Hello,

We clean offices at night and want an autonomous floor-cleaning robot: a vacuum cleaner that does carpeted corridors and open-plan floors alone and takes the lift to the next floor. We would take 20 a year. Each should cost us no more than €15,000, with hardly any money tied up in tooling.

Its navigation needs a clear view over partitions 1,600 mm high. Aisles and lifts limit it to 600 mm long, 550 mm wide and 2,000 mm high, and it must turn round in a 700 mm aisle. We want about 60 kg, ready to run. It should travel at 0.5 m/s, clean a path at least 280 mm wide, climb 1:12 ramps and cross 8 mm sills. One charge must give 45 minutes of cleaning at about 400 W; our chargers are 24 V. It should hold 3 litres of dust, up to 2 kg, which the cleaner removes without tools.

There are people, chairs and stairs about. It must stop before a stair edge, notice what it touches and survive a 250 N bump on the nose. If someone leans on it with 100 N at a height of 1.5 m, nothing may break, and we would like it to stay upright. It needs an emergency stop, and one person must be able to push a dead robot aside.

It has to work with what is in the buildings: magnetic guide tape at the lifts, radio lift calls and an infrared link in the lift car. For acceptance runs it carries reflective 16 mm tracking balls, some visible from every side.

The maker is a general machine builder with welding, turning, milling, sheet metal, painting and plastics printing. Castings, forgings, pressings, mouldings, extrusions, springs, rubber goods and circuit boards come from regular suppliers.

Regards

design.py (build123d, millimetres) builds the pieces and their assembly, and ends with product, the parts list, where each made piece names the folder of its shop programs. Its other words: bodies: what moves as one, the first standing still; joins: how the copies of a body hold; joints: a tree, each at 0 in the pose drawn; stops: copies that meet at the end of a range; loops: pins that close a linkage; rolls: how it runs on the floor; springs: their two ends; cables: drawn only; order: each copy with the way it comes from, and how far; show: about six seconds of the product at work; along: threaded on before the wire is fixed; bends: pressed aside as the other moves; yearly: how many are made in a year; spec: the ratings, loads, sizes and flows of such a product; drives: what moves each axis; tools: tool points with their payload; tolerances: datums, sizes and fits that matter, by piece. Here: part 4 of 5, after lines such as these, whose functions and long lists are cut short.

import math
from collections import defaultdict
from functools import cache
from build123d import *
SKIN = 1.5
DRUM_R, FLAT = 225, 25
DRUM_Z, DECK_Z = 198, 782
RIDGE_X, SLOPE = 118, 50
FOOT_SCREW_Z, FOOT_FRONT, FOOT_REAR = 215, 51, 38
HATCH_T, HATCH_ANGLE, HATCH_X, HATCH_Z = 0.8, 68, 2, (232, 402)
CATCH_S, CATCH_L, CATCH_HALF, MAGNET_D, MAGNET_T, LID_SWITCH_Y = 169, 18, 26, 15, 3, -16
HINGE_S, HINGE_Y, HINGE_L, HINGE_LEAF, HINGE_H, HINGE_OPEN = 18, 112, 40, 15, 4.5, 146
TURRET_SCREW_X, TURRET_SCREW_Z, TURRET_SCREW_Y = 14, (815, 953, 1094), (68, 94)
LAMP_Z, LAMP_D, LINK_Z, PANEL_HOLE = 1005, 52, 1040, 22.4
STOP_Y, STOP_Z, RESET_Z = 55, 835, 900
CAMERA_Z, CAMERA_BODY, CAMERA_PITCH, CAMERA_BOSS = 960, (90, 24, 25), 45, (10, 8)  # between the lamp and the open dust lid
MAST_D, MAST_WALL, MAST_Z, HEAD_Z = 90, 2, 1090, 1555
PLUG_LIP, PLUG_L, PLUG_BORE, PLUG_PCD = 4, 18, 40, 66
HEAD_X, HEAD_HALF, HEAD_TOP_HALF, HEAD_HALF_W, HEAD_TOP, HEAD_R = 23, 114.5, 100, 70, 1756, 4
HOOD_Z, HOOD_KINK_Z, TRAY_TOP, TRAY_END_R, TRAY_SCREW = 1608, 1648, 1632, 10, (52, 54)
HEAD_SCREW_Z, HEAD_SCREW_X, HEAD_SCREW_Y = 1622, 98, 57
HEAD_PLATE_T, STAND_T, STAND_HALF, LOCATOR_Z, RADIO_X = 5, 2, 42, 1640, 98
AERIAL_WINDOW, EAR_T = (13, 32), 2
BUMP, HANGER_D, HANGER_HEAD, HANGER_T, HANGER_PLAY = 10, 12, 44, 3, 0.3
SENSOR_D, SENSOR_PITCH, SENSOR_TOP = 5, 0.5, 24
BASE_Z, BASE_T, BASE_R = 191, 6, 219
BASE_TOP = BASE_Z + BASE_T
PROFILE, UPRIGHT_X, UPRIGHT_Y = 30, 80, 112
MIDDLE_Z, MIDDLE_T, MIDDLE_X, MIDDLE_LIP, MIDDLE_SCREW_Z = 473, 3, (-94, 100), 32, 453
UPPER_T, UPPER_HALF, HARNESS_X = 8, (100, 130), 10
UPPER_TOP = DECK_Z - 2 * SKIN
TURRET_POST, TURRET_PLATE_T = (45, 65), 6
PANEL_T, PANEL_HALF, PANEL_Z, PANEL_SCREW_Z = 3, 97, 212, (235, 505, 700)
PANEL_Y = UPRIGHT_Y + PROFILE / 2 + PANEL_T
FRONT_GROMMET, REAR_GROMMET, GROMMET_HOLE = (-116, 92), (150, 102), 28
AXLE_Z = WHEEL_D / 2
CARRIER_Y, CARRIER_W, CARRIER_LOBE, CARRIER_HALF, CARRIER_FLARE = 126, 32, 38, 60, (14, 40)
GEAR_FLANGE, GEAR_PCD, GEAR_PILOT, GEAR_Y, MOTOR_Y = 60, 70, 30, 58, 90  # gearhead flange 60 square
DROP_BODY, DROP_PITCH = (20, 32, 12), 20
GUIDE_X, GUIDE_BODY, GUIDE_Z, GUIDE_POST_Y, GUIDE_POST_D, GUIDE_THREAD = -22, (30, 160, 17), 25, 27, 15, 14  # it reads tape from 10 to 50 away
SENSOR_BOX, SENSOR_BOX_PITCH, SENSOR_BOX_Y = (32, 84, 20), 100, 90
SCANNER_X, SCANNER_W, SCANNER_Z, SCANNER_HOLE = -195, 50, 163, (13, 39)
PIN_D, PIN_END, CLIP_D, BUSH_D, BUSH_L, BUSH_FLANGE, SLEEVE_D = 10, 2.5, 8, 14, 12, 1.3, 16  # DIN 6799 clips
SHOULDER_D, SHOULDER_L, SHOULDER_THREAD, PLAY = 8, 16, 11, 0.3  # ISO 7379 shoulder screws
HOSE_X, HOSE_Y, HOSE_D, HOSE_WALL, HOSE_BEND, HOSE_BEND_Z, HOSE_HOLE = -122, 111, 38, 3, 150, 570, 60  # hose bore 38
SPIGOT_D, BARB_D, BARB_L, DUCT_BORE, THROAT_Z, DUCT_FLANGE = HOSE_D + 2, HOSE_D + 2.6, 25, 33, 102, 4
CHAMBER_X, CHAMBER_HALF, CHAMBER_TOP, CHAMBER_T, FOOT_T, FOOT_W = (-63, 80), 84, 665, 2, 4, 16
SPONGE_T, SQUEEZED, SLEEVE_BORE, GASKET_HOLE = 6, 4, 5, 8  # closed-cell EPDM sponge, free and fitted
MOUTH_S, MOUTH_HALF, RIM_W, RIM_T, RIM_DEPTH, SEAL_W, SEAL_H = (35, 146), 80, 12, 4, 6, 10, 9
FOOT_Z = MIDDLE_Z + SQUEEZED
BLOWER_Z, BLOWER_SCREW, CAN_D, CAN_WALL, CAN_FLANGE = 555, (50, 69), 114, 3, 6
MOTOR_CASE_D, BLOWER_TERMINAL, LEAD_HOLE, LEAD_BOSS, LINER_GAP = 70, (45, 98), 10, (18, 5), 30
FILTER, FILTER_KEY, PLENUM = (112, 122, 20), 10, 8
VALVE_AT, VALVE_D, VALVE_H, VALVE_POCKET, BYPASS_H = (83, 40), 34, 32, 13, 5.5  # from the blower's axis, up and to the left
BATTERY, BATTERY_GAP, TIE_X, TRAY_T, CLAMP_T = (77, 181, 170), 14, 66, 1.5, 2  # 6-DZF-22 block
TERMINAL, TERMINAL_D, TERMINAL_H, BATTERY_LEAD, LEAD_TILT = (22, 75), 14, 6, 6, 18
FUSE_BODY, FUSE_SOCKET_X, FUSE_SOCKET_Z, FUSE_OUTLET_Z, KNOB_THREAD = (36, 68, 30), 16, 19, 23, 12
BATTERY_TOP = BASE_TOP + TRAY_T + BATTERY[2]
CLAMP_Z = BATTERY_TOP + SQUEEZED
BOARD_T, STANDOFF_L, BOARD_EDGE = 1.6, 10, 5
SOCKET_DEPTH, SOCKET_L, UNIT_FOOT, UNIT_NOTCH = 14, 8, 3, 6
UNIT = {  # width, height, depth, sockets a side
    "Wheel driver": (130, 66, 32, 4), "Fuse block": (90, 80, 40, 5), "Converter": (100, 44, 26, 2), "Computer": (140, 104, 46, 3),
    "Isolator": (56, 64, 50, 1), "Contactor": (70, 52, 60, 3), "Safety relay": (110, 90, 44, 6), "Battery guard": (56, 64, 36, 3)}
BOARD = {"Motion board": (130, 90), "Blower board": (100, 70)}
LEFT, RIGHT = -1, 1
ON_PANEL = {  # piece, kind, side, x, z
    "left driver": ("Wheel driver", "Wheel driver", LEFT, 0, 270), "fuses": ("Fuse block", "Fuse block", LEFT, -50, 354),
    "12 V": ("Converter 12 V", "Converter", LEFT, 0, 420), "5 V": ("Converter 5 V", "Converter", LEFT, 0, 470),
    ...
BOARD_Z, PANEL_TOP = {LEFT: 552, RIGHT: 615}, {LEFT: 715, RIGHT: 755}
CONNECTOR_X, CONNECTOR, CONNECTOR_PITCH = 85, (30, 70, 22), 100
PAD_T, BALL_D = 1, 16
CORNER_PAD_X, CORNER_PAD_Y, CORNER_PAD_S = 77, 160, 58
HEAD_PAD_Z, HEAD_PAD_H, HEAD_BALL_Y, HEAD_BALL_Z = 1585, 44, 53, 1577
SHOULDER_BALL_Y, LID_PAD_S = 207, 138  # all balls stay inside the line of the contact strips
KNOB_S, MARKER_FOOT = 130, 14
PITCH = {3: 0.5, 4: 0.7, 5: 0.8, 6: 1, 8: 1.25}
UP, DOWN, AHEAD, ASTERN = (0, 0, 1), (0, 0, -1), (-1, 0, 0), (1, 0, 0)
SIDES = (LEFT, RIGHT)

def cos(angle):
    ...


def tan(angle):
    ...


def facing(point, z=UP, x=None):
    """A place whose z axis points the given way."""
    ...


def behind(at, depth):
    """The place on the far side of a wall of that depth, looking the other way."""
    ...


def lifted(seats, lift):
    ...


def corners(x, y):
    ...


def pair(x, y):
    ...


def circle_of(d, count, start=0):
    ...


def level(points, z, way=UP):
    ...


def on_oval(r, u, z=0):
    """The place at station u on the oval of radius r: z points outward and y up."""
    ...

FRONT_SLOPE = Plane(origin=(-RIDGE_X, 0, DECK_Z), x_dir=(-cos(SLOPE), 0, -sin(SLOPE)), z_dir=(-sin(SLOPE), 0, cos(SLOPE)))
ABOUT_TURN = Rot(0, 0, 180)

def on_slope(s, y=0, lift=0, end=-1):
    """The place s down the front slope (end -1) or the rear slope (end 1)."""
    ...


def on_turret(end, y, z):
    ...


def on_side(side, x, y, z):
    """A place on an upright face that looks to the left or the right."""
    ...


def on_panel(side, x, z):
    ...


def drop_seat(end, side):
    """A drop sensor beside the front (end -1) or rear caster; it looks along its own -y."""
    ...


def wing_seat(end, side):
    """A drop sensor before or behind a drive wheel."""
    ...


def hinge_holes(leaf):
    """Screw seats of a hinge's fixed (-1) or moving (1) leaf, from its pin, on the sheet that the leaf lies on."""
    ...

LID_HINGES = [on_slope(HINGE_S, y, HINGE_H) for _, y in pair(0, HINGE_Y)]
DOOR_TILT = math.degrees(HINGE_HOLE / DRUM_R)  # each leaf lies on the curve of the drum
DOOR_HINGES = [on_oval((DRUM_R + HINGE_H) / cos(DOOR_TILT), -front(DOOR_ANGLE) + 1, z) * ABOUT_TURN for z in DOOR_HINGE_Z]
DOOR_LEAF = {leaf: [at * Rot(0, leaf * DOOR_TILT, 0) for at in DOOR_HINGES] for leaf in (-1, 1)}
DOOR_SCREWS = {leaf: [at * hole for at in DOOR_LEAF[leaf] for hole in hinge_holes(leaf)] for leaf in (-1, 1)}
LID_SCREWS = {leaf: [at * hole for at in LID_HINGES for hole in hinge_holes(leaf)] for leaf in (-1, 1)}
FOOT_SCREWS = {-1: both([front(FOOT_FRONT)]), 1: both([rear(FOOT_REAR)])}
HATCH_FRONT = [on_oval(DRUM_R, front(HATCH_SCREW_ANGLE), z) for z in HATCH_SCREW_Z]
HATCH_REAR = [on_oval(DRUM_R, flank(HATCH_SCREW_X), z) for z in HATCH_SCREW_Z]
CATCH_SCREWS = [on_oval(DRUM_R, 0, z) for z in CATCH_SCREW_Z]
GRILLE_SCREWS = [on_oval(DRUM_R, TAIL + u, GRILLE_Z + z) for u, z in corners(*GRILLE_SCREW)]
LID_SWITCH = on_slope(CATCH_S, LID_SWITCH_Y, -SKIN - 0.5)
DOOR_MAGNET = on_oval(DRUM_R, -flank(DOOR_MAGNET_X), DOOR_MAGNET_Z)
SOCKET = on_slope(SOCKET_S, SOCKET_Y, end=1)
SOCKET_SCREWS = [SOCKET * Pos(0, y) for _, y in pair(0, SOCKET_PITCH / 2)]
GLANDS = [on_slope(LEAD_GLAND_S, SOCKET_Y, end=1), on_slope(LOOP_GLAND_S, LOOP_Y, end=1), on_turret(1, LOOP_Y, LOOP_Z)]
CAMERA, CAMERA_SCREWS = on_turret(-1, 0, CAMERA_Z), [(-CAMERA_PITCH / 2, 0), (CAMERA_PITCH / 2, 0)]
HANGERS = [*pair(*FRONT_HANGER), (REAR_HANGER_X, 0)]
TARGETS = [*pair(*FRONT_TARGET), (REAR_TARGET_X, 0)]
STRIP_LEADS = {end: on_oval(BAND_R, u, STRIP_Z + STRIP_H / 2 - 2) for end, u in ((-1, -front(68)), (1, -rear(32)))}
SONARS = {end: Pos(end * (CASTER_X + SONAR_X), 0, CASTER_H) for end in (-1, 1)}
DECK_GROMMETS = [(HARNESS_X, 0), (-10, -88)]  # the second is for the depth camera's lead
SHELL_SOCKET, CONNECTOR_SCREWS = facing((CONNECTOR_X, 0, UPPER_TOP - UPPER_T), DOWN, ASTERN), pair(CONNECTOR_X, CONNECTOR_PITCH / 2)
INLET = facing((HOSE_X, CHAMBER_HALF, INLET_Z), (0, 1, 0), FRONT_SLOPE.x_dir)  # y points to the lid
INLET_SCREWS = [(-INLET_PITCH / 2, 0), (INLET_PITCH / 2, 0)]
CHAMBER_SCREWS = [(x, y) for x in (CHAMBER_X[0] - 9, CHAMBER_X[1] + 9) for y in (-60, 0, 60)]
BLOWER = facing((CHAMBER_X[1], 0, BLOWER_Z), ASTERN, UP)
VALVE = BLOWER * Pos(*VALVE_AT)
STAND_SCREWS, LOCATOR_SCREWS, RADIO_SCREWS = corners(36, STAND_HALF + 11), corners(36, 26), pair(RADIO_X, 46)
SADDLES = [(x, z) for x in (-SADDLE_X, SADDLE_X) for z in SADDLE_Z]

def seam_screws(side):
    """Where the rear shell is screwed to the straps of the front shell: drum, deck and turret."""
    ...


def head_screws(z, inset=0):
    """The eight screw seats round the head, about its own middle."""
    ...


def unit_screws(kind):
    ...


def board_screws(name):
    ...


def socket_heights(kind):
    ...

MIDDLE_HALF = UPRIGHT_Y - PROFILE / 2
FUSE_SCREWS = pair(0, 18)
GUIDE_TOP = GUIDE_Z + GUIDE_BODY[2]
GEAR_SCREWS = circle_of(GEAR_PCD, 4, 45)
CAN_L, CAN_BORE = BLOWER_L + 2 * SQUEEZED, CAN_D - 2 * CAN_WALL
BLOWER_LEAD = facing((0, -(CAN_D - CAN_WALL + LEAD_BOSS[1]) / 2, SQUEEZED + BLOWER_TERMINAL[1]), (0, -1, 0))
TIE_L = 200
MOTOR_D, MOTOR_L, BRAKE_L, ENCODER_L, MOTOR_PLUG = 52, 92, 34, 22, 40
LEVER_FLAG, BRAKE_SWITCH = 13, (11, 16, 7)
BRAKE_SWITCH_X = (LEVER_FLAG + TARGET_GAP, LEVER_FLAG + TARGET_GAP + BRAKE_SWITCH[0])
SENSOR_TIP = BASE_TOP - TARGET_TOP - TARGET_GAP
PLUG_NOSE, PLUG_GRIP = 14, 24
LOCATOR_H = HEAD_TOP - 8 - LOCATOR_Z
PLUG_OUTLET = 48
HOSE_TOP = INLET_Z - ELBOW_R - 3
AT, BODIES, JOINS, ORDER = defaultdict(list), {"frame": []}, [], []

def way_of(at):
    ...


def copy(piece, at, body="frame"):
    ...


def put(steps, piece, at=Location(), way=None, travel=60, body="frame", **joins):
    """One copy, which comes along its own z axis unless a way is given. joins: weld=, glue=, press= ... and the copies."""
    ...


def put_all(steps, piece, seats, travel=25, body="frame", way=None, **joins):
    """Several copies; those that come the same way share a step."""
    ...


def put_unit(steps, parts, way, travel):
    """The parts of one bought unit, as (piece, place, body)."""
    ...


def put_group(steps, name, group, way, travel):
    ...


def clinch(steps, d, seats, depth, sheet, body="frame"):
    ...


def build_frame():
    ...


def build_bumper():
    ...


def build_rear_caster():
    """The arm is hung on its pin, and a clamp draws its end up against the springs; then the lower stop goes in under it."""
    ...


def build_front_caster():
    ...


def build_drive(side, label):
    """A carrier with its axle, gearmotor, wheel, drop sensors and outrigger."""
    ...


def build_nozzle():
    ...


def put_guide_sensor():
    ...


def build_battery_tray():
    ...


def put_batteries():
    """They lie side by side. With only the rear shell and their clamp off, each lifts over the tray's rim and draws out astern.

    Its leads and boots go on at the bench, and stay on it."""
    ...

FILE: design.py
def build_cleaning_unit():
    hose = put(ORDER, "Hose", Pos(HOSE_X, 0, 0), travel=110)
    put(ORDER, "Hose clip", Pos(HOSE_X, HOSE_Y, HOSE_TOP - 17), UP, 25, clamp=hose)
    JOINS.append([hose, "Bag inlet-1", "press"])  # pushed over the barb and held by its clip
    chamber = []  # TIG welded
    foot = put(chamber, "Chamber foot", Pos(0, 0, FOOT_Z))
    back = put(chamber, "Chamber back", weld=foot)
    face = put(chamber, "Chamber front", way=AHEAD, weld=foot)
    sides = [put(chamber, piece, Pos(0, side * (CHAMBER_HALF - CHAMBER_T / 2), 0), (0, side, 0), weld=[foot, back, face])
             for side, piece in ((LEFT, "Chamber side"), (RIGHT, "Chamber inlet side"))]
    put(chamber, "Chamber rim", on_slope(0, 0, -RIM_DEPTH), weld=[back, face, *sides])
    put(chamber, "Relief valve", VALVE, travel=20)
    put(chamber, "Panel nut M22", behind(VALVE, CHAMBER_T), travel=15)
    holder, inside = [], BLOWER * Pos(0, 0, -CHAMBER_T)
    frame = put(holder, "Filter holder", inside, glue=back)  # bedded in sealant
    put_all(holder, "Insert M4", [inside * Pos(u, v) for u, v in corners(*BLOWER_SCREW)], press=frame)
    chamber += [{"group": "filter holder", "steps": holder}, {"put": ["@filter holder"], "path": [[-20, 0, 0], [0, 0, -200]]}]
    holder, inside = [], INLET * Pos(0, 0, -CHAMBER_T)
    rails = put(holder, "Bag holder", inside, glue=sides[1])  # bedded in sealant
    put_all(holder, "Insert M4", [inside * Pos(x, y) for x, y in INLET_SCREWS], press=rails)
    chamber += [{"group": "bag holder", "steps": holder}, {"put": ["@bag holder"], "path": [[0, -30, 0], list(FRONT_SLOPE.x_dir * 14), list(FRONT_SLOPE.z_dir * 120)]}]
    put(chamber, "Bag inlet", INLET, glue=sides[1])  # bedded in sealant
    put_all(chamber, "Button screw M4x12", [INLET * Pos(x, y, DUCT_FLANGE) for x, y in INLET_SCREWS])
    can, motor = [], BLOWER * Pos(0, 0, SQUEEZED)
    shell = put(can, "Blower can", BLOWER, glue=back)  # bedded in sealant
    put(can, "Can bush", BLOWER * BLOWER_LEAD, travel=15, press=shell)
    put(can, "Silencer", BLOWER, AHEAD, 140, glue=shell)
    put(can, "Blower mount", BLOWER * Pos(0, 0, CAN_L - SPONGE_T), AHEAD, 140)
    put_unit(can, [("Blower", motor, "frame"), ("Blower impeller", motor, "impeller")], AHEAD, 140)
    put(can, "Blower seal", BLOWER * Pos(0, 0, (SQUEEZED - SPONGE_T) / 2), AHEAD, 20, glue="Blower-1")
    put_group(chamber, "blower", can, ASTERN, 30)
    put_all(chamber, "Button screw M4x16", [BLOWER * Pos(u, v, CAN_FLANGE) for u, v in corners(*BLOWER_SCREW)])
    deck = []
    put(deck, "Middle deck", Pos(0, 0, MIDDLE_Z))
    put(deck, "Foot gasket", Pos(0, 0, MIDDLE_Z))
    put_all(deck, "Gasket sleeve", level(CHAMBER_SCREWS, MIDDLE_Z))
    put_group(deck, "dust chamber", chamber, UP, 40)
    put_all(deck, "Button screw M4x12", level(CHAMBER_SCREWS, MIDDLE_Z - MIDDLE_T, DOWN))
    put_group(ORDER, "cleaning unit", deck, UP, 360)
    put_all(ORDER, "Button screw M6x25", [on_side(-side, x, MIDDLE_T - MIDDLE_HALF, MIDDLE_SCREW_Z) for x, side in corners(UPRIGHT_X, 1)], 30)


def put_filter_and_bag():
    """Both go in and out by hand, through the lid's opening."""
    seat, out = BLOWER * Pos(0, 0, -CHAMBER_T), FRONT_SLOPE.z_dir * 330
    middle = (seat * Pos(0, 0, -PLENUM - FILTER[2] / 2)).position
    forward = (sum(MOUTH_S) / 2 - FRONT_SLOPE.to_local_coords(middle).X) / cos(SLOPE)
    ORDER.append({"put": [copy("Filter", seat)], "path": [[-forward, 0, 0], list(out)]})
    JOINS.append(["Filter-1", "Filter holder-1", "press"])  # by its soft edge seal
    put(ORDER, "Dust bag", INLET, FRONT_SLOPE.z_dir, out.length, rests=["Bag holder-1", "Chamber front-1"])


def build_panel(side, piece, board):
    group, at = [], on_panel(side, 0, BOARD_Z[side])
    panel = put(group, piece, on_panel(side, 0, 0))
    units = [(unit, on_panel(side, x, z), unit_screws(kind)) for unit, kind, where, x, z in ON_PANEL.values() if where == side]
    units += [("Wire saddle", on_panel(side, x, z), [(0, 0)]) for x, z in SADDLES]
    feet = [place * Pos(u, v) for _, place, screws in units for u, v in screws]
    clinch(group, 4, feet, PANEL_T, panel)
    posts = [at * Pos(u, v) for u, v in board_screws(board)]
    put_all(group, "Standoff M3x10", lifted(posts, -PANEL_T), press=panel)
    put(group, board, at * Pos(0, 0, STANDOFF_L - PANEL_T))
    put_all(group, "Button screw M3x6", lifted(posts, STANDOFF_L - PANEL_T + BOARD_T))
    for unit, place, _ in units:
        put(group, unit, place)
    put_all(group, "Button screw M4x8", lifted(feet, UNIT_FOOT), 80)
    put_group(ORDER, piece.lower(), group, (0, side, 0), 120)
    put_all(ORDER, "Button screw M6x25", [on_side(side, x, PANEL_Y, z) for x in (-UPRIGHT_X, UPRIGHT_X) for z in PANEL_SCREW_Z], 30)


def build_mast_and_head():
    deck, under = [], UPPER_TOP - UPPER_T
    put(deck, "Upper deck", Pos(0, 0, under))
    put_all(deck, "Deck grommet", level(DECK_GROMMETS, UPPER_TOP))
    put_all(deck, "Turret post", level(corners(*TURRET_POST), UPPER_TOP))
    put_all(deck, "Cap screw M8x20", level(corners(*TURRET_POST), under, DOWN))
    put(deck, "Shell socket", SHELL_SOCKET)
    put_all(deck, "Button screw M4x8", level(CONNECTOR_SCREWS, under - EAR_T, DOWN))
    put_group(ORDER, "upper deck", deck, UP, 40)
    put_all(ORDER, "Countersunk screw M8x20", level(corners(UPRIGHT_X, UPRIGHT_Y), UPPER_TOP))
    mast, under = [], MAST_Z - TURRET_PLATE_T
    tube = put(mast, "Mast", Pos(0, 0, MAST_Z + PLUG_LIP))
    put(mast, "Mast plug", Pos(0, 0, MAST_Z), DOWN, weld=tube)  # TIG welded and dressed
    put(mast, "Mast plug", facing((0, 0, HEAD_Z), DOWN, ASTERN), UP, weld=tube)
    put(mast, "Turret plate", Pos(0, 0, under), DOWN)
    put_all(mast, "Cap screw M6x16", level(circle_of(PLUG_PCD, 6), under, DOWN))
    put_group(ORDER, "mast", mast, UP, 40)
    put_all(ORDER, "Cap screw M8x20", level(corners(*TURRET_POST), MAST_Z))
    tray, middle, floor = [], Pos(HEAD_X, 0, HEAD_Z), HEAD_Z + SKIN + HEAD_PLATE_T
    box = put(tray, "Head tray", middle)
    clinch(tray, 4, [middle * at for at in head_screws(HEAD_SCREW_Z - HEAD_Z, SKIN)], SKIN, box)
    put_group(ORDER, "head tray", tray, UP, 40)
    plate = []
    put(plate, "Head plate", Pos(0, 0, HEAD_Z + SKIN))
    put(plate, "Head grommet", Pos(0, 0, floor))
    put_group(ORDER, "head plate", plate, UP, 100)
    put_all(ORDER, "Cap screw M6x16", level(circle_of(PLUG_PCD, 6), floor))
    put_all(ORDER, "Button screw M4x6", level(corners(*TRAY_SCREW), HEAD_Z, DOWN))
    put(ORDER, "Radio", Pos(RADIO_X, 0, floor), travel=100)
    put_all(ORDER, "Button screw M4x6", level(RADIO_SCREWS, floor + EAR_T))
    locator = []
    put(locator, "Locator stand", facing((0, 0, LOCATOR_Z), DOWN, ASTERN))
    put_unit(locator, [("Laser locator", Pos(0, 0, LOCATOR_Z), "frame"), ("Locator head", Pos(0, 0, LOCATOR_Z + LOCATOR_H), "locator head")], UP, 30)
    put_all(locator, "Button screw M4x8", level(LOCATOR_SCREWS, LOCATOR_Z - STAND_T, DOWN))
    put_group(ORDER, "locator", locator, UP, 100)
    put_all(ORDER, "Button screw M4x6", level(STAND_SCREWS, floor + STAND_T))
    put(ORDER, "Head hood", facing((HEAD_X, 0, HEAD_TOP), DOWN, ASTERN), UP, 200)
    put_all(ORDER, "Button screw M4x6", [Pos(HEAD_X, 0, 0) * at for at in head_screws(HEAD_SCREW_Z)])


def build_shell(end, label):
    """Drum, shoulder and half the turret, TIG welded and dressed into one shell."""
    group = []
    drum = put(group, f"{label} drum")
    shoulder = put(group, f"{label} shoulder", weld=drum)
    wrap = put(group, f"Turret {label.lower()}", weld=shoulder)
    sides = {side: put(group, f"Turret side {label.lower()} {hand}", way=(0, side, 0), weld=[wrap, shoulder]) for side, hand in ((LEFT, "left"), (RIGHT, "right"))}
    return group, drum, shoulder, sides


def panel_part(steps, parts, nut_piece):
    at = parts[0][1]
    put_unit(steps, parts, way_of(at), 50)
    put(steps, nut_piece, behind(at, SKIN), travel=40)


def hang(steps, leaves, body, screw, piece):
    """Hinges with their screws; leaves holds the places of the fixed (-1) and the moving (1) leaves."""
    for fixed, moving in zip(leaves[-1], leaves[1]):
        put_unit(steps, [(f"{piece} fixed leaf", fixed, "frame"), (f"{piece} moving leaf", moving, body)], way_of(fixed), 20)
    for leaf, owner in ((-1, "frame"), (1, body)):
        put_all(steps, screw, [at * hole * Pos(0, 0, 2) for at in leaves[leaf] for hole in hinge_holes(leaf)], 15, owner)


def build_front_shell():
    group, drum, shoulder, sides = build_shell(-1, "Front")
    straps = {}
    for side, hand, turn in ((LEFT, "left", ABOUT_TURN), (RIGHT, "right", Rot(0, 0, 0))):  # spot welded
        straps[side] = (put(group, f"Drum strap {hand}", way=ASTERN, weld=drum),
                        put(group, "Turret strap", Pos(TURRET_SCREW_X, 0) * turn * Pos(-TURRET_SCREW_X, 0), ASTERN, weld=sides[side]))
    for side in SIDES:
        clinch(group, 4, seam_screws(side)[0] + (HATCH_REAR if side == LEFT else []), 2 * SKIN, straps[side][0])
        clinch(group, 4, seam_screws(side)[2], 2 * SKIN, straps[side][1])
    clinch(group, 4, HATCH_FRONT, SKIN, drum)
    clinch(group, 3, DOOR_SCREWS[-1], SKIN, drum)
    clinch(group, 3, LID_SCREWS[-1], SKIN, shoulder)
    catch = []
    holder = put(catch, "Catch block")
    put_all(catch, "Insert M4", lifted(CATCH_SCREWS, -SKIN - 0.05), press=holder)
    put(catch, "Lid magnet", on_slope(CATCH_S, 0, -SKIN - MAGNET_T), glue=holder)
    put(catch, "Lid switch", LID_SWITCH, glue=holder)
    put_group(group, "catch", catch, ASTERN, 60)
    put_all(group, "Black screw M4x8", CATCH_SCREWS)
    put(group, "Door magnet", DOOR_MAGNET * Pos(0, 0, -SKIN), glue=straps[RIGHT][0])
    lamp = on_turret(-1, 0, LAMP_Z)
    panel_part(group, [("Lamp", lamp, "frame"), ("Lamp lens", lamp, "frame")], "Panel nut M22")
    panel_part(group, [("Lift link", on_turret(-1, 0, LINK_Z), "frame")], "Thin nut M8")
    put(group, "Depth camera", CAMERA)
    put_all(group, "Button screw M3x6", [behind(CAMERA * Pos(x, y), SKIN) for x, y in CAMERA_SCREWS])
    put_group(ORDER, "front shell", group, AHEAD, 320)
    put_all(ORDER, "Button screw M4x8", [on_oval(DRUM_R, u, FOOT_SCREW_Z) for u in FOOT_SCREWS[-1]])
    put_filter_and_bag()
    lid = []
    sheet = put(lid, "Dust lid", on_slope(0), body="lid")
    clinch(lid, 3, LID_SCREWS[1], SKIN, sheet, "lid")
    put(lid, "Lid gasket", on_slope(0), way_of(behind(on_slope(0), 0)), body="lid", glue=sheet)
    put(lid, "Striker", behind(on_slope(CATCH_S), 0), body="lid", glue=sheet)
    put(lid, "Lid pad", on_slope(LID_PAD_S, 0, SKIN), travel=20, body="lid", glue=sheet)
    put(lid, "Lid knob", on_slope(KNOB_S, 0, SKIN), travel=20, body="lid")
    put(lid, "Button screw M3x8", behind(on_slope(KNOB_S), 0), travel=20, body="lid")
    put_group(ORDER, "dust lid", lid, way_of(on_slope(0)), 30)
    hang(ORDER, {-1: LID_HINGES, 1: LID_HINGES}, "lid", "Black screw M3x6", "Lid hinge")
    door = []
    clinch(door, 3, DOOR_SCREWS[1], SKIN, put(door, "Service door", body="door"), "door")
    put_group(ORDER, "service door", door, way_of(DOOR_HINGES[0]), 30)
    hang(ORDER, DOOR_LEAF, "door", "Button screw M3x5", "Door hinge")


def build_rear_shell():
    group, sheet, shoulder, _ = build_shell(1, "Rear")
    clinch(group, 4, GRILLE_SCREWS, SKIN, sheet)
    put(group, "Exhaust gasket", way=AHEAD, travel=30, glue=sheet)
    clinch(group, 3, SOCKET_SCREWS, SKIN, shoulder)
    socket = put(group, "Battery socket", SOCKET)
    put_all(group, "Button screw M3x8", lifted(SOCKET_SCREWS, 3))
    for at in GLANDS:
        panel_part(group, [("Cable gland", at, "frame")], "Gland nut M16")
    stop = on_turret(1, STOP_Y, STOP_Z)
    panel_part(group, [("Stop switch", stop, "frame"), ("Stop mushroom", stop, "frame")], "Panel nut M22")
    panel_part(group, [("Reset button", on_turret(1, STOP_Y, RESET_Z), "frame")], "Panel nut M22")
    put(ORDER, "Shell plug", SHELL_SOCKET, travel=20, press="Shell socket-1")  # plugged in while the shell stands 150 back; its sprung contacts hold it
    put_group(ORDER, "rear shell", group, ASTERN, 320)
    put_all(ORDER, "Button screw M4x8", [on_oval(DRUM_R, u, FOOT_SCREW_Z) for u in FOOT_SCREWS[1]])
    for side in SIDES:
        drum, deck, turret = seam_screws(side)
        put_all(ORDER, "Button screw M4x8", drum + turret)
        put_all(ORDER, "Button screw M4x12", [deck[0] * Pos(0, 0, SKIN), deck[1]])
    put(ORDER, "Exhaust filter", BLOWER, press="Blower can-1")  # by its soft edge seal
    put(ORDER, "Exhaust grille", way=ASTERN)
    put_all(ORDER, "Button screw M4x8", lifted(GRILLE_SCREWS, HATCH_T))
    put(ORDER, "Hatch", way=(0, -1, 0))
    put_all(ORDER, "Button screw M4x8", lifted(HATCH_FRONT + HATCH_REAR, HATCH_T))
    put(ORDER, "Battery plug", SOCKET, press=socket)  # its sprung contacts hold it, and it pulls out by hand


def stick_markers():
    def marker(pad, at):
        put(ORDER, "Marker", at, travel=20, glue=pad)

    for end, turn, label in ((-1, Rot(0, 0, 0), "Front"), (1, ABOUT_TURN, "Rear")):
        for side, hand in ((LEFT, "left"), (RIGHT, "right")):
            pad = put(ORDER, f"Corner pad {hand}", turn, UP, 20, glue=f"{label} shoulder-1")
            put(ORDER, f"Corner tab {hand}", turn, (0, -end * side, 0), 20, glue=f"{label} drum-1")
            marker(pad, turn * on_slope(10, side * (CORNER_PAD_Y + 22), PAD_T))
        pad = put(ORDER, "Shoulder pad", turn, (0, -end, 1), 20, glue="Front drum-1")
        marker(pad, Pos(0, -end * SHOULDER_BALL_Y, DECK_Z + PAD_T))
        for side in SIDES:
            corner = Pos(HEAD_X + end * (HEAD_HALF - SKIN), side * (HEAD_HALF_W - SKIN), HEAD_PAD_Z)
            pad = put(ORDER, "Head pad", corner * facing((0, 0, 0), (0, 0, end * side), (end, 0, 0)), (end, side, 0), 20, glue="Head tray-1")
            marker(pad, facing((HEAD_X + end * (HEAD_HALF - SKIN + PAD_T), side * HEAD_BALL_Y, HEAD_BALL_Z), (end, 0, 0)))


build_frame()
build_battery_tray()
CENTRING_SPRINGS = build_bumper()
SUSPENSION = build_rear_caster()
CASTER_TYRES = {"front": build_front_caster(), "rear": SUSPENSION["tyre"]}
DRIVES = {"left": build_drive(LEFT, "left"), "right": build_drive(RIGHT, "right")}
NOZZLE_STOP = build_nozzle()
put_guide_sensor()
build_cleaning_unit()
build_panel(LEFT, "Left panel", "Motion board")
build_panel(RIGHT, "Right panel", "Blower board")
build_mast_and_head()
build_front_shell()
put_batteries()
build_rear_shell()
stick_markers()


# ---------------------------------------------------------------- harness

def cable(d, finish, *points, first="frame", within=0):
    """A cable along straight runs between the points, with bends of 3.5 diameters. first: the body at its start, which takes along what lies within that reach."""
    p = [Vector(q) for q in points]
    legs = [b - a for a, b in zip(p, p[1:])]
    through = [(p[0], legs[0])]
    for k in range(1, len(p) - 1):
        before, after = legs[k - 1], legs[k]
        room = min(before.length / (1 if k == 1 else 2), after.length / (1 if k == len(p) - 2 else 2))
        reach = min(max(3.5 * d * tan(before.get_angle(after) / 2), d), room)
        through += [(p[k] - before.normalized() * reach, before), (p[k] + after.normalized() * reach, after)]
    through.append((p[-1], legs[-1]))
    kept = [q for k, q in enumerate(through) if k == len(through) - 1 or (k == 0 or (through[k + 1][0] - q[0]).length > 1 and (q[0] - p[0]).length > 1)]
    return {"d": d, "finish": finish,
            "through": [[first if (at - p[0]).length <= within else "frame", [round(v, 1) for v in at], [round(v, 3) for v in way.normalized()]] for at, way in kept]}


FORE, AFT = -1, 1
RED, BLACK, GREY, YELLOW = "red rubber", "black rubber", "grey rubber", "yellow rubber"
MOTION_PLUG = {"supply": (FORE, 28), "bus": (FORE, 12), "front sensors": (FORE, -8), "lid": (FORE, -27),
               "rear sensors": (AFT, -27), "valve": (AFT, -12), "blower": (AFT, 4), "turret": (AFT, 22)}
BLOWER_PLUG = {"supply": (AFT, -17), "motor": (AFT, 2), "control": (AFT, 19)}


def port(unit, edge, k):
    """The k-th socket from below on the front or rear side of a unit."""
    _, kind, side, x, z = ON_PANEL[unit]
    return Vector(x + edge * (UNIT[kind][0] / 2 + SOCKET_L), side * (PANEL_Y + SOCKET_DEPTH), z + socket_heights(kind)[k])

def board_plug(board, name, shift=0):
    side, (edge, z) = (LEFT, MOTION_PLUG[name]) if board == "Motion board" else (RIGHT, BLOWER_PLUG[name])
    return Vector(edge * (BOARD[board][0] / 2 - 5), side * (PANEL_Y + STANDOFF_L - PANEL_T + BOARD_T + 4), BOARD_Z[side] + z + shift)


def rising(b, x, y, z):
    """Along the lane at x and y (counted outward) from height z, through the wire saddles, to a socket."""
    y = math.copysign(y, b.Y)
    return (x, y, z), (x, y, b.Z), b


def lane(a, b, x, y):
    """From one socket to another on the same panel."""
    return a, *rising(b, x, y, a.Z)


def across(a, b, x):
    """From one socket out to x, then straight over to the other panel, and in."""
    return a, (x, a.Y, a.Z), (x, b.Y, b.Z), b


def over(a, b, x, y, z):
    """From one panel to the other behind the middle deck, at a height that leaves the batteries' way out free."""
    ends = [[q, (x, math.copysign(y, q.Y), q.Z), (x, math.copysign(y, q.Y), z)][:2 if abs(q.Z - z) < 1 else 3] for q in (a, b)]
    return *ends[0], *ends[1][::-1]


def along(at, *heights):
    return [(at * Pos(0, 0, h)).position for h in heights]


def motion_plug(name, shift=0):
    return board_plug("Motion board", name, shift)


def shell_socket(side):
    """Where the frame's leads enter its ends."""
    return Vector(CONNECTOR_X, side * CONNECTOR[1] / 2, UPPER_TOP - UPPER_T - 14)


def shell_plug(k, drop):
    """The end of one of the rear shell's three leads. Each has a loop, so that the shell draws back 150 to be unplugged."""
    return along(SHELL_SOCKET * Pos(0, -22 * k), CONNECTOR[2] + PLUG_GRIP + drop, CONNECTOR[2] + PLUG_GRIP)


def power_cables():
    top, x, y = BATTERY_TOP + TERMINAL_H, TERMINAL[1], (BATTERY[0] + BATTERY_GAP) / 2 + TERMINAL[0]
    z, outlet, high = CLAMP_Z + CLAMP_T + FUSE_SOCKET_Z, CLAMP_Z + CLAMP_T + FUSE_OUTLET_Z, shell_socket(LEFT).Z
    terminal = (BLOWER * Pos(0, -BLOWER_TERMINAL[0], SQUEEZED + BLOWER_TERMINAL[1])).position
    motor_plug, contactor = board_plug("Blower board", "motor"), port("first contactor", AFT, 0)
    return [
        *[cable(BATTERY_LEAD, RED if end * side < 0 else BLACK, (end * x, side * y, top), (end * FUSE_SOCKET_X, side * y, z), (end * FUSE_SOCKET_X, side * (FUSE_BODY[0] / 2 + SOCKET_L), z))
          for end, side in corners(1, 1)],
        cable(9, BLACK, (FUSE_BODY[1] / 2 + SOCKET_L, 0, outlet), (108, 0, outlet), (108, -84, outlet), (108, -96, high), shell_socket(LEFT)),
        cable(9, BLACK, *shell_plug(-1, 56)[::-1], (145, -60, 660), (165, -140, 630), (160, -100, 562), *along(GLANDS[0], -58, PLUG_OUTLET + 2), (SOCKET * Pos(20, 0, PLUG_OUTLET)).position),
        cable(9, BLACK, *along(SOCKET, -16, -55), (150, 10, 640), (160, 95, 625), (95, 90, 655), *shell_plug(1, 50)),
        cable(9, BLACK, shell_socket(RIGHT), (112, 70, high), *rising(port("guard", AFT, 2), 114, 160, high)),
        cable(9, BLACK, *lane(port("guard", AFT, 1), port("isolator", AFT, 0), 60, PANEL_Y + SOCKET_DEPTH)),  # a loop, with 40 straight behind each plug
        cable(9, BLACK, *across(port("isolator", FORE, 0), port("fuses", FORE, 0), -155)),
        cable(8, RED, *over(port("fuses", AFT, 0), contactor, 124, 144, contactor.Z)),
        cable(8, RED, *lane(port("first contactor", FORE, 2), port("second contactor", FORE, 2), -90, 152)),
        cable(6, RED, *lane(port("second contactor", AFT, 0), port("right driver", AFT, 3), 138, 156)),
        cable(6, RED, *over(port("second contactor", AFT, 1), port("left driver", AFT, 3), 140, 144, 480)),
        cable(6, RED, *lane(port("second contactor", AFT, 2), board_plug("Blower board", "supply"), 74, 139)),
        cable(6, RED, motor_plug, (terminal.X, motor_plug.Y, motor_plug.Z), (terminal.X, 105, terminal.Z), terminal),
        cable(5, RED, *lane(port("fuses", AFT, 3), port("12 V", AFT, 0), 76, 156)),
        cable(4, RED, *lane(port("fuses", AFT, 2), port("5 V", AFT, 0), 77, 142)),
        cable(4, RED, *over(port("fuses", AFT, 1), port("relay", AFT, 1), 131, 176, 448)),
        cable(4, RED, *lane(port("fuses", FORE, 1), port("left driver", FORE, 2), -132, 152)),
        cable(4, RED, *lane(port("fuses", FORE, 4), motion_plug("supply"), -122, 149)),
        cable(5, RED, *lane(port("12 V", FORE, 1), port("computer", FORE, 1), -106, 166))]


def drive_cables(side, label):
    (gx, gy), z, x = REAR_GROMMET, AXLE_Z + MOTOR_PLUG, GEAR_FLANGE / 2 + MOTOR_L
    cables = []
    for k, (d, colour, plug_x, hole) in enumerate(((4, GREY, x + ENCODER_L / 2, (-6, 2)), (6, BLACK, x + ENCODER_L + BRAKE_L / 2, (3, -4)))):
        socket, hx, hy = port(f"{label} driver", AFT, k), gx + hole[0], side * (gy + hole[1])
        cables.append(cable(d, colour, (plug_x, side * MOTOR_Y, z), (plug_x, side * MOTOR_Y, z + 16), (hx, hy, BASE_Z - 22),
                            (hx, hy, socket.Z), (hx - 20, socket.Y, socket.Z), socket))
    switch, hole = Vector(x + ENCODER_L + BRAKE_L + BRAKE_SWITCH[2] / 2, side * MOTOR_Y, AXLE_Z + BRAKE_SWITCH_X[1]), (gx - 4, side * (gy - 7))
    below = switch, (switch.X, switch.Y, 118), (165, side * 76, 140), (hole[0], side * 86, 158), (*hole, 178)
    if side == LEFT:  # over the base plate, under the batteries' way out
        above = (*hole, 212), (122, -60, 212), (122, 100, 212), *rising(port("relay", AFT, 4), 111, 176, 212)
    else:
        above = (*hole, 222), (112, 100, 222), *rising(port("relay", AFT, 3), 105, 176, 222)
    return [*cables, cable(3, YELLOW, *below, *above)]


def drop_sensor_cables():
    """All eight meet in the sensor box, whose trunk goes through the right front grommet to the safety relay."""
    def lead(seat, z, *way, to, on="frame"):
        start, out = [(seat * Pos(0, DROP_BODY[1] / 2 + reach, DROP_BODY[2] / 2)).position for reach in (0, 10)]
        x, y = to[0], SENSOR_BOX_Y + to[1]
        return cable(3, GREY, start, start + (out - start) * ((z - start.Z) / (out.Z - start.Z)), *[(*q, z) for q in way], (x, y, z), (x, y, BASE_Z - SENSOR_BOX[2]), first=on, within=40)

    (gx, gy), z = FRONT_GROMMET, BASE_Z - 16
    return [
        lead(drop_seat(-1, LEFT), 155, (-64, -50), (-64, 50), to=(-10, -8), on="rocker"), lead(drop_seat(-1, RIGHT), 155, (-90, 52), to=(-30, -8), on="rocker"),
        lead(drop_seat(1, LEFT), 157, (10, -52), to=(10, -8)), lead(drop_seat(1, RIGHT), 157, (80, 52), to=(30, -8)),
        lead(wing_seat(-1, LEFT), 148, (-78, -110), (-78, 70), to=(-10, 8)), lead(wing_seat(-1, RIGHT), 142, (-96, 110), to=(-30, 8)),
        lead(wing_seat(1, LEFT), 142, (100, -100), (18, -70), (18, 60), to=(10, 8)), lead(wing_seat(1, RIGHT), 142, (96, 110), to=(30, 8)),
        cable(5, YELLOW, (-SENSOR_BOX[1] / 2, SENSOR_BOX_Y, z), (gx + 2, gy - 4, z), (gx + 2, gy - 4, 232), (gx - 4, 164, 240), *rising(port("relay", FORE, 2), -120, 164, 290))]


def signal_cables():
    (fx, fy), (rx, ry), sensor_top = FRONT_GROMMET, REAR_GROMMET, BASE_TOP + SENSOR_TOP
    lid_switch, valve, sonar_x = along(LID_SWITCH, -7, -40), along(VALVE, VALVE_H, VALVE_H + 14), SONARS[FORE].position.X

    def from_bumper_sensor(k, z):
        return (*TARGETS[k], sensor_top), (*TARGETS[k], z)

    def from_scanner(y, turn, to_y):
        x, z = SCANNER_X + SCANNER_W / 2, BASE_TOP + 4
        return (x, y, z), (x + turn, y, z), (x + turn, to_y, z + 4)

    def from_strip(end, x, y, z):
        """It sags, so that the bumper is free to move."""
        lead = along(STRIP_LEADS[end], 0, -22)
        return *lead, ((lead[1].X + x) / 2 + 4, (lead[1].Y + y) / 2 + 4, 150), (x, y, 155), (x, y, z)

    def up_front_left(dx, dy, low, high):
        return (fx + dx, dy - fy, low), (fx + dx, dy - fy, high)

    return [
        cable(4, GREY, *lane(port("computer", FORE, 0), motion_plug("bus", 2), -93, 141)),
        cable(4, GREY, *lane(motion_plug("bus", -2), port("left driver", FORE, 3), -113, 152)),
        cable(5, GREY, *across(port("left driver", FORE, 0), port("right driver", FORE, 0), -153)),
        cable(5, YELLOW, *lane(port("relay", FORE, 3), port("right driver", FORE, 3), -130, 150)),
        cable(3, YELLOW, *lane(port("relay", AFT, 2), port("guard", AFT, 0), 106, 172)),
        cable(3, GREY, *over(motion_plug("blower"), board_plug("Blower board", "control"), 122, 150, 488)),
        cable(3, GREY, *valve, *rising(motion_plug("valve"), 122, 162, valve[1].Z)),
        cable(3, GREY, (0, -18, 179), (0, -84, 179), *up_front_left(6, -2, 168, 216), *rising(motion_plug("front sensors", -6), -110, 162, 278)),
        cable(3, GREY, (sonar_x, -14, 90), (sonar_x, -27, 90), (sonar_x, -27, 126), (-150, -32, 144), (-140, -62, 144), *up_front_left(-4, 7, 160, 238),
              *rising(motion_plug("front sensors", -3), -143, 146, 292), first="rocker", within=60),
        cable(4, GREY, (GUIDE_X, -52, GUIDE_TOP), (GUIDE_X, -52, 122), (-60, -62, 124), *up_front_left(4, 6, 126, 232), *rising(motion_plug("front sensors"), -105, 156, 290)),
        cable(3, GREY, *from_bumper_sensor(0, 237), *rising(motion_plug("front sensors", 3), -141, 160, 292)),
        cable(3, GREY, *from_bumper_sensor(1, 254), (-170, -160, 262), *rising(motion_plug("front sensors", 6), -128, 170, 286)),
        cable(3, GREY, *from_bumper_sensor(2, 235), (180, -120, 235), *rising(motion_plug("rear sensors", 2), 108, 160, 285)),
        cable(3, GREY, (-sonar_x, -14, 90), (-sonar_x, -28, 90), (200, -44, 90), (196, -68, 104), (196, -68, 150), (rx + 5, -ry - 6, 155), (rx + 5, -ry - 6, 222), (rx + 5, -150, 240),
              *rising(motion_plug("rear sensors", -2), 115, 155, 286), first="arm", within=60),
        cable(4, GREY, *lid_switch, (lid_switch[1].X, -104, lid_switch[1].Z), (-185, -112, 456),  # a loop for taking the shell off
              *rising(motion_plug("lid"), -112, 139, 454)),
        cable(4, GREY, *from_scanner(-20, 14, -71), *rising(port("5 V", FORE, 0), -105, 172, 273)),
        cable(4, GREY, *from_scanner(-12, 19, -40), *rising(port("computer", FORE, 2), -117, 168, 284)),
        cable(4, GREY, *from_scanner(16, 19, 64), *rising(port("relay", FORE, 1), -107, 153, 287)),
        cable(4, YELLOW, *lane(port("relay", FORE, 4), port("second contactor", FORE, 0), -106, 139)),
        cable(4, YELLOW, *lane(port("relay", FORE, 5), port("first contactor", FORE, 0), -116, 139)),
        cable(3, YELLOW, *from_strip(FORE, fx + 2, fy + 6, 216), *rising(port("relay", FORE, 0), -106, 162, 287), first="bumper"),
        cable(3, YELLOW, *from_strip(AFT, rx + 5, ry + 6, 216), (rx + 5, 150, 250), *rising(port("relay", AFT, 0), 120, 172, 286), first="bumper")]


def turret_cables():
    def down_to(socket, x, y, z, lane_x, lane_y):
        """Through the upper deck's grommet and over a panel."""
        return (HARNESS_X + x, y, 900), (HARNESS_X + x, y, z), (40, math.copysign(lane_y, socket.Y), z), *rising(socket, lane_x, lane_y, z)

    def from_front(z, depth, side):
        """With a loop that lets the front shell come off far enough to unplug it."""
        return *along(on_turret(-1, 0, z), -depth, -depth - 26), (-46, side * 32, 815), (-16, side * 32, 815), (-16, side * 32, 900)

    stop, reset = ((on_turret(1, STOP_Y, z) * Pos(-10, 0, -26)).position for z in (STOP_Z, RESET_Z))
    radio_z, to_relay, stop_port = HEAD_Z + 28, shell_socket(RIGHT) - Vector(10, 0, 3), port("relay", AFT, 5)
    gx, gy = DECK_GROMMETS[1]
    return [
        cable(6, BLACK, (0, 0, LOCATOR_Z - 10), (0, 0, MAST_Z - 30), *down_to(port("computer", AFT, 2), 0, 0, 745, 98, 140)),
        cable(4, BLACK, (RADIO_X - 18, 0, radio_z), (7, 0, radio_z), (7, 0, MAST_Z - 30), *down_to(port("computer", AFT, 1), 7, -2, 723, 95, 146)),
        cable(4, GREY, *from_front(LAMP_Z, 26, LEFT), *down_to(motion_plug("turret", -3), -6, -4, 757, 94, 151)),
        cable(3, GREY, *from_front(LINK_Z, 22, RIGHT), *down_to(motion_plug("turret", 3), -6, 4, 733, 103, 147)),
        cable(4, BLACK, *along(CAMERA, -CAMERA_BOSS[1], -26), (-80, -95, 805), (-48, -95, 805), (-48, -95, 900), (gx, gy, 900), (gx, gy, 740),  # with a loop too
              (gx, -164, 740), (112, -164, 740), *rising(port("computer", AFT, 0), 112, 138, 740)),
        cable(4, YELLOW, (reset.X, STOP_Y, reset.Z - 10), (stop.X, STOP_Y, stop.Z + 10)),
        cable(8, BLACK, stop, (stop.X, -30, stop.Z), (26, -30, stop.Z - 16), *along(GLANDS[2], -80, 60), *along(GLANDS[1], 48, -45),
              (165, 70, 675), (200, 25, 640), (165, -12, 622), (110, 0, 635), *shell_plug(0, 50)),
        cable(5, YELLOW, to_relay, to_relay + Vector(0, 24, 0), (104, 84, stop_port.Z), (104, stop_port.Y, stop_port.Z), stop_port)]


# Supply: two 12 V batteries, a 40 A fuse each, in series in the main fuse holder, 24 V -> shell connector -> battery plug (the lower loop; pulled for charging) -> shell connector
# -> battery guard -> isolator -> fuse block. The batteries give 22 Ah in 2 h, and 20 Ah at the 16.7 A of cleaning. The guard counts the charge on its shunt, and the robot
# turns for home at 15 Ah, after 0.9 h; with worn batteries, when the motion board reads 22 V. The guard cuts off everything at 21 V, or on the computer's word at the
# end of a run, and comes on again when the battery plug is put back.
# Beyond the main fuse each cable holds its own return: 2 x 4 mm2 as far as the contactors, 2 x 2.5 mm2 from there.
#   24 V, 30 A fuse, through both contactors: wheel drivers (4.2 A each, 8.5 A peak) and blower board (12.5 A, with a 20 A fuse of its own)
#   24 V, ahead of the contactors, 2.9 A in all, a fuse each: safety relay, motion board (its own 5 V), the drivers' logic and encoders, and both converters
#   12 V 5 A converter: computer, and from it the depth camera, and locator and radio through the mast.   5 V 3 A converter: obstacle scanner
# Wheel motors and their brakes: the wheel driver of that side, one 4-core lead; encoders: the same driver.
# RS-485 bus: computer, motion board, left driver, right driver, safety relay, battery guard. The lead between the drivers also carries their logic supply and the inhibits.
# Blower: blower board, switched by the motion board, which stops it when the relief valve reports a full bag or a clog, or the lid is open; its thermal cut-out is its own.
# Gyro, both sonars, bumper and guide sensors, lid switch, relief valve, lamp, lift link and battery voltage: motion board.
# Protective stop: scanner field, contact strips and the eight drop sensors (through the sensor box) go to the safety relay, which inhibits the drivers in that
# direction alone and tells the computer. The robot backs off, or goes on by itself when the way is clear.
# Emergency stop: stop button and reset button (both through the upper loop) go to the safety relay, which inhibits both directions and after 0.4 s drops
# both contactors, so that the brakes close at rest. Only this stop waits for the reset button.
# Brake switches: the safety relay, which closes the contactors only while both release levers are home. A broken lead counts as a released brake.
# On ramps they run at 0.3 m/s, start at 0.3 m/s2 and stop at 0.7, in 79 mm. Both stops ask a friction of 0.24 of the tyres, and the front caster at a 10 mm sill 0.27.
# In reverse, and within 300 of anything that scanner, sonar or depth camera has seen, the robot creeps at 0.04 m/s; it halts 50 short.
# Near mapped stairs it keeps to 0.3 m/s.
CABLES = [*power_cables(), *drive_cables(LEFT, "left"), *drive_cables(RIGHT, "right"), *drop_sensor_cables(), *signal_cables(), *turret_cables()]

SHEET, PLATE, STEEL, THIN_STEEL = "aluminium 5052-H32", "aluminium 6061-T6", "mild steel S235", "steel DC01"
SILVER, SLATE, DARK, ANODISED, ZINC, PAD = "#b4b7b6 paint", "#78869c paint", "black paint", "aluminium", "zinc steel", "#141618 rubber"
MADE = [  # material, finish, pieces
    (SHEET, SILVER, "Front drum, Rear drum, Front shoulder, Rear shoulder, Dust lid, Turret front, Turret rear, Turret side front left, Turret side front right, "
                    "Turret side rear left, Turret side rear right, Drum strap left, Drum strap right, Turret strap, Head hood, Head tray"),
    (THIN_STEEL, SILVER, "Hatch, Service door, Exhaust grille"),
    (SHEET, SLATE, "Front skirt, Rear skirt, Skirt strap"),
    (SHEET, DARK, "Front band, Rear band"),
    (SHEET, "black anodised aluminium", "Bumper ring"),
    (STEEL, DARK, "Base plate"),
    (SHEET, ANODISED, "Middle deck, Left panel, Right panel, Locator stand, Scanner bracket, Lip clamp, "
                      "Chamber foot, Chamber side, Chamber inlet side, Chamber front, Chamber back, Chamber rim"),
    (PLATE, ANODISED, "Upper deck, Turret plate, Head plate, Mast, Mast plug, Wheel carrier, Swing arm, Pivot block, Sensor post, Wheel hub, Battery spacer, Bumper hanger, Gasket sleeve"),
    ("aluminium 6063-T6", ANODISED, "Upright, Turret post"),
    (STEEL, ZINC, "Caster rocker, Caster link, Cheek left, Cheek right, Outrigger, Bearing shield, End washer"),
    (THIN_STEEL, ZINC, "Drum bracket, Battery tray, Battery clamp, Striker"),
    ("steel C45", "blackened steel", "Axle, Pivot pin, Link pin, Inner spacer, Outer spacer"),
    ("stainless steel 303", "stainless steel", "Ring post, Base post"),
    ("phosphor bronze", "bronze", "Pivot bush"),
    ("spring steel", "blackened steel", "Wheel spring"),
    ("stainless steel 304", "stainless steel", "Centring spring"),
    ("acetal (POM)", "white plastic", "Spring seat, Slide pad"),
    ("PA12", "#303236 plastic", "Nozzle, Nozzle ramp, Nozzle yoke, Bag inlet, Bag holder, Filter holder, Blower can, Catch block"),
    ("TPU", "#b9a545 rubber", "Tyre"),
    ("rubber EPDM", PAD, "Skirt trim, Front lip, Rear lip, Stop sleeve, Corner pad left, Corner pad right, Corner tab left, "
                         "Corner tab right, Shoulder pad, Lid pad, Head pad"),
    ("foam", "#3a3a3a foam", "Silencer, Foot gasket, Blower seal, Blower mount, Battery pad, Exhaust gasket"),
    ("FR4", "green plastic", "Motion board, Blower board")]


def bought(name, finish, grams, material=None, threads=()):
    return {"bought": name, "finish": finish, "grams": grams, **({"material": material} if material else {}), **({"threads": list(threads)} if threads else {})}


def tapped_at(d, points, z0, z1, male=False, pitch=None):
    return [{"male": male, "d": d, "pitch": pitch or PITCH[d], "from": [x, y, z0], "to": [x, y, z1]} for x, y in points]


def fine_thread(d, pitch, z0, z1, male=True):
    return tapped_at(d, [(0, 0)], z0, z1, male, pitch)


STANDARDS = {"Button screw": "ISO7380", "Black screw": "ISO7380", "Cap screw": "ISO4762", "Countersunk screw": "ISO10642", "Clinch nut": "CLINCH", "Rivet": "RIVET",
             "Dowel": "ISO2338", "Standoff": "STANDOFF", "Nut": "ISO4032", "Lock nut": "ISO7040"}
GEARMOTOR = "geared servo motor 24 V 80 W 3000 rpm, right-angle hollow shaft 40:1, magnetic encoder, spring brake with release lever and lever switch"
CASTER, SCANNER, LOCATOR = "swivel caster 75 mm, ball race, 60 kg", "laser obstacle scanner 240 deg, 5 V 2.5 W", "laser locator with scan motor 12 V 12 W"
VACUUM_MOTOR, LAMP, STOP = "through-flow vacuum blower motor 24 V 300 W, 6.5 kPa sealed, with thermal cut-out", "green LED dome lamp 24 V 1 W", "emergency stop button 22 mm, two break contacts"
SHELL_CONNECTOR = "keyed rectangular connector, 4 poles of 40 A and 6 for signals"
PIECES = {
    **{piece: {"folder": piece.lower().replace(" ", "_"), "material": material, "finish": finish} for material, finish, pieces in MADE for piece in pieces.split(", ")},
    **{piece: {"bought": f"{STANDARDS[kind]} {size}", **({"finish": "stainless steel"} if kind == "Button screw" else {})}
       for piece in AT for kind, _, size in [piece.rpartition(" ")] if kind in STANDARDS},
    "Tapping screw": {"bought": "TAPPING 2.9x9.5"}, "Insert M4": {"bought": "INSERT M4x6"}, "Insert M6": {"bought": "INSERT M6x12"},
    "E-clip": {"bought": f"DIN6799 {CLIP_D}"}, "Thin nut M5": {"bought": f"ISO4035 M{SENSOR_D}x{SENSOR_PITCH}"}, "Tie rod": {"bought": f"ROD M6x{TIE_L}"},
    "Thin nut M8": {"bought": "ISO4035 M8x1"}, "Lid magnet": {"bought": f"MAGNET {MAGNET_D}x{MAGNET_T}"}, "Door magnet": {"bought": "MAGNET 10x1.5"},
    "Bearing outer ring": {"bought": "BEARING 6202"}, "Bearing inner ring": {"bought": "BEARING 6202"},
    "Key": bought("parallel key DIN 6885 A 5x5x18", "steel", 3, "steel C45"),
    "Circlip": {**bought("circlip DIN 471 15x1", "blackened steel", 1, "spring steel"), "flexible": True},
    "Shoulder screw": bought("shoulder screw ISO 7379 8x16 M6", "stainless steel", 13, "stainless steel 304", tapped_at(6, [(0, 0)], -SHOULDER_L, -SHOULDER_L - SHOULDER_THREAD, True)),
    "Panel nut M22": bought("panel nut M22x1.5", "black plastic", 3, "PA6", fine_thread(22, 1.5, 0, 5, False)),
    "Gland nut M16": bought("gland lock nut M16x1.5", "black plastic", 2, "PA6", fine_thread(16, 1.5, 0, 5, False)),
    "Lead bush": bought("rubber cable grommet for a 6 mm hole", "black rubber", 0.3, "rubber"),
    "Can bush": bought(f"push-in rubber cable bush for a {LEAD_HOLE} mm hole", "black rubber", 1, "rubber"),
    "Terminal boot": bought("insulating boot for a 14 mm battery post", "black rubber", 5, "rubber"),
    "Hand nut M6": bought("knurled plastic hand nut M6, closed, with self-locking insert", "black plastic", 8, "PA6", fine_thread(6, PITCH[6], 0, KNOB_THREAD, False)),
    "Lid switch": bought("inductive proximity switch 24 V with three-core lead, lid interlock", "black plastic", 1),
    "Wire saddle": bought("screw-on wire saddle 46 x 46", "white plastic", 6, "PA6"),
    "Cable gland": bought("cable gland M16x1.5 for 5 to 10 mm", "#5a5e66 plastic", 8, "PA6", fine_thread(16, 1.5, 0, -10)),
    **{f"{where} grommet": bought(f"rubber grommet 28 mm for {t} mm plate", "black rubber", 4, "rubber") for where, t in (("Base", BASE_T), ("Deck", UPPER_T), ("Head", HEAD_PLATE_T))},
    **{f"Lid hinge {leaf} leaf": bought("black offset hinge 40 mm with stop", "black paint", 10, "zinc") for leaf in ("fixed", "moving")},
    **{f"Door hinge {leaf} leaf": bought("offset hinge 40 mm with stop", "zinc steel", 10, "zinc") for leaf in ("fixed", "moving")},
    "Gearhead": bought(GEARMOTOR, "aluminium", 1150, threads=tapped_at(5, GEAR_SCREWS, CARRIER_Y, CARRIER_Y - 14)),
    "Gearhead output": bought(GEARMOTOR, "steel", 90), "Wheel motor": bought(GEARMOTOR, "black paint", 1000),
    "Motor brake": bought(GEARMOTOR, "steel", 400), "Motor encoder": bought(GEARMOTOR, "black plastic", 80), "Brake lever": bought(GEARMOTOR, "red paint", 25),
    "Brake switch": bought(GEARMOTOR, "black plastic", 4),
    "Caster plate": bought(CASTER, ZINC, 140), "Caster fork": bought(CASTER, ZINC, 160), "Caster wheel": bought(CASTER, "black plastic", 70),
    "Caster tyre": bought(CASTER, "#b0a23c rubber", 35),
    "Sonar": bought("ultrasonic obstacle sensor 24 V 0.5 W", "#d9d3bf plastic", 25, threads=tapped_at(3, pair(0, 8), 0, -8)),
    "Guide sensor": bought("magnetic guide sensor bar 160 mm, analogue position output, 24 V 1 W", "black plastic", 160),
    "Sensor box": bought("passive sensor junction box, 8 ports M8", "#e8c020 plastic", 90),
    "Drop sensor": bought("infrared drop sensor 24 V 0.5 W", "black plastic", 20),
    "Bumper sensor": bought("inductive proximity sensor M5x0.5, range 1.5 mm, 24 V 0.2 W", "steel", 6, threads=fine_thread(SENSOR_D, SENSOR_PITCH, SENSOR_TOP - 5, -SENSOR_TIP)),
    "Gyro": bought("yaw rate gyro module 24 V 0.5 W", "#c8a23c paint", 60), "Radio": bought("lift call radio module with built-in aerial, 12 V 2 W", "#4a5058 plastic", 120),
    "Obstacle scanner": bought(SCANNER, "aluminium", 120, threads=tapped_at(3, pair(0, 16), 0, 8)), "Scanner optics": bought(SCANNER, "black plastic", 40),
    "Laser locator": bought(LOCATOR, "#35588c paint", 1250, threads=tapped_at(4, LOCATOR_SCREWS, 0, 10)), "Locator head": bought(LOCATOR, "#17181c plastic", 90),
    "Lamp": bought(LAMP, "black plastic", 35, threads=fine_thread(22, 1.5, 0, -26)), "Lamp lens": bought(LAMP, "#35e89a plastic", 15),
    "Lift link": bought("infrared lift link transceiver M8x1 24 V 0.5 W", "#34383c plastic", 10, threads=fine_thread(8, 1, 0, -22)),
    "Depth camera": bought("depth camera 87 x 58 deg, 5 V 2 W from the computer", "black plastic", 75, threads=tapped_at(3, CAMERA_SCREWS, 0, 8)),
    "Stop switch": bought(STOP, "yellow plastic", 45, threads=fine_thread(22, 1.5, 0, -14)), "Stop mushroom": bought(STOP, "red plastic", 10),
    "Reset button": bought("flush push button 22 mm, one make contact", "blue plastic", 25, threads=fine_thread(22, 1.5, 0, -14)),
    "Battery socket": bought("two-pole power socket 50 A", "black plastic", 45),
    "Battery plug": bought("two-pole power plug 50 A with shrouded contacts", "white plastic", 45),
    "Lid knob": bought("reflective tracking marker 16 mm with M3 thread", "#b8bac6 plastic", 3, "ABS", fine_thread(3, PITCH[3], 0, 9, False)),
    "Marker": bought("reflective tracking marker 16 mm", "#b8bac6 plastic", 3, "ABS"),
    "Front contact strip": bought("contact strip, safety edge 14 x 10, teal", "#2fb0c0 rubber", 120, "rubber"),
    "Rear contact strip": bought("contact strip, safety edge 14 x 10, violet", "#3a3888 rubber", 80, "rubber"),
    "Battery": bought("sealed lead traction battery 12 V 22 Ah at the two-hour rate, 6-DZF-22", "#cfcdc0 plastic", 6800),
    "Main fuse": bought("covered fuse holder with two 40 A fuses and keyed sockets", "black plastic", 130, threads=tapped_at(4, FUSE_SCREWS, 0, 9)),
    "Wheel driver": bought("servo motor driver 24 V 10 A with brake output, logic supply and direction inhibits", "#2c4f8a paint", 350),
    "Fuse block": bought("fuse block 8-way with return bar, 60 A", "black plastic", 300),
    "Converter 12 V": bought("DC converter 24 V to 12 V 5 A", "aluminium", 230),
    "Converter 5 V": bought("DC converter 24 V to 5 V 3 A", "aluminium", 200),
    "Computer": bought("navigation computer 12 V 20 W, passively cooled", "#3a3d42 paint", 1100),
    "Isolator": bought("battery isolator switch 63 A", "red plastic", 180),
    "Contactor": bought("DC contactor 50 A, coil 24 V 3 W", "#8c8f94 plastic", 350),
    "Safety relay": bought("configurable safety relay 24 V 5 W, 20 inputs, delayed outputs, RS-485", "#e8c020 plastic", 380),
    "Battery guard": bought("battery monitor and low-voltage disconnect 24 V 65 A with shunt and RS-485", "#2c4f8a plastic", 200),
    "Shell socket": bought(SHELL_CONNECTOR, "#8c8f94 plastic", 70), "Shell plug": bought(SHELL_CONNECTOR, "#8c8f94 plastic", 80),
    "Relief valve": bought("vacuum relief valve M22x1.5, opens at 5 kPa, with face seal and signal contact", "black plastic", 35, threads=fine_thread(22, 1.5, 0, -10)),
    "Lid gasket": bought(f"self-adhesive hollow D seal {SEAL_W} x {SEAL_H}, closed-cell EPDM sponge, joined to a ring", "#3a3a3a foam", 16, "foam"),
    "Hose": {**bought("stretch suction hose with moulded cuffs, bore 38", "#6a6e74 plastic", 170, "TPE"), "flexible": True},
    "Hose clip": bought("worm-drive hose clip 32 to 50", "stainless steel", 22, "stainless steel 304"),
    "Dust bag": bought("nonwoven dust bag 3.5 l with slide-in card and flap", "white fabric", 35, "fabric"),
    "Filter": bought("pleated HEPA filter 122 x 112 x 20 with edge seal and grip", "#f0eee4 felt", 60, "felt"),
    "Exhaust filter": bought("pleated exhaust filter 110 x 70 x 15 with edge seal and grip", "#f0eee4 felt", 30, "felt"),
    "Blower": bought(VACUUM_MOTOR, ZINC, 950), "Blower impeller": bought(VACUUM_MOTOR, "aluminium", 300)}


def hinge(name, on, moves, at, axis, **more):
    return {"name": name, "type": "hinge", "on": on, "moves": moves, "at": list(at), "axis": list(axis), **more}


ACROSS = (0, -1, 0)  # a wheel that turns this way runs the robot forward
DOOR_OPEN = HINGE_OPEN + 2 * DOOR_TILT
BUMP_TURN = math.degrees(BUMP / math.dist(HANGERS[0], HANGERS[2]))
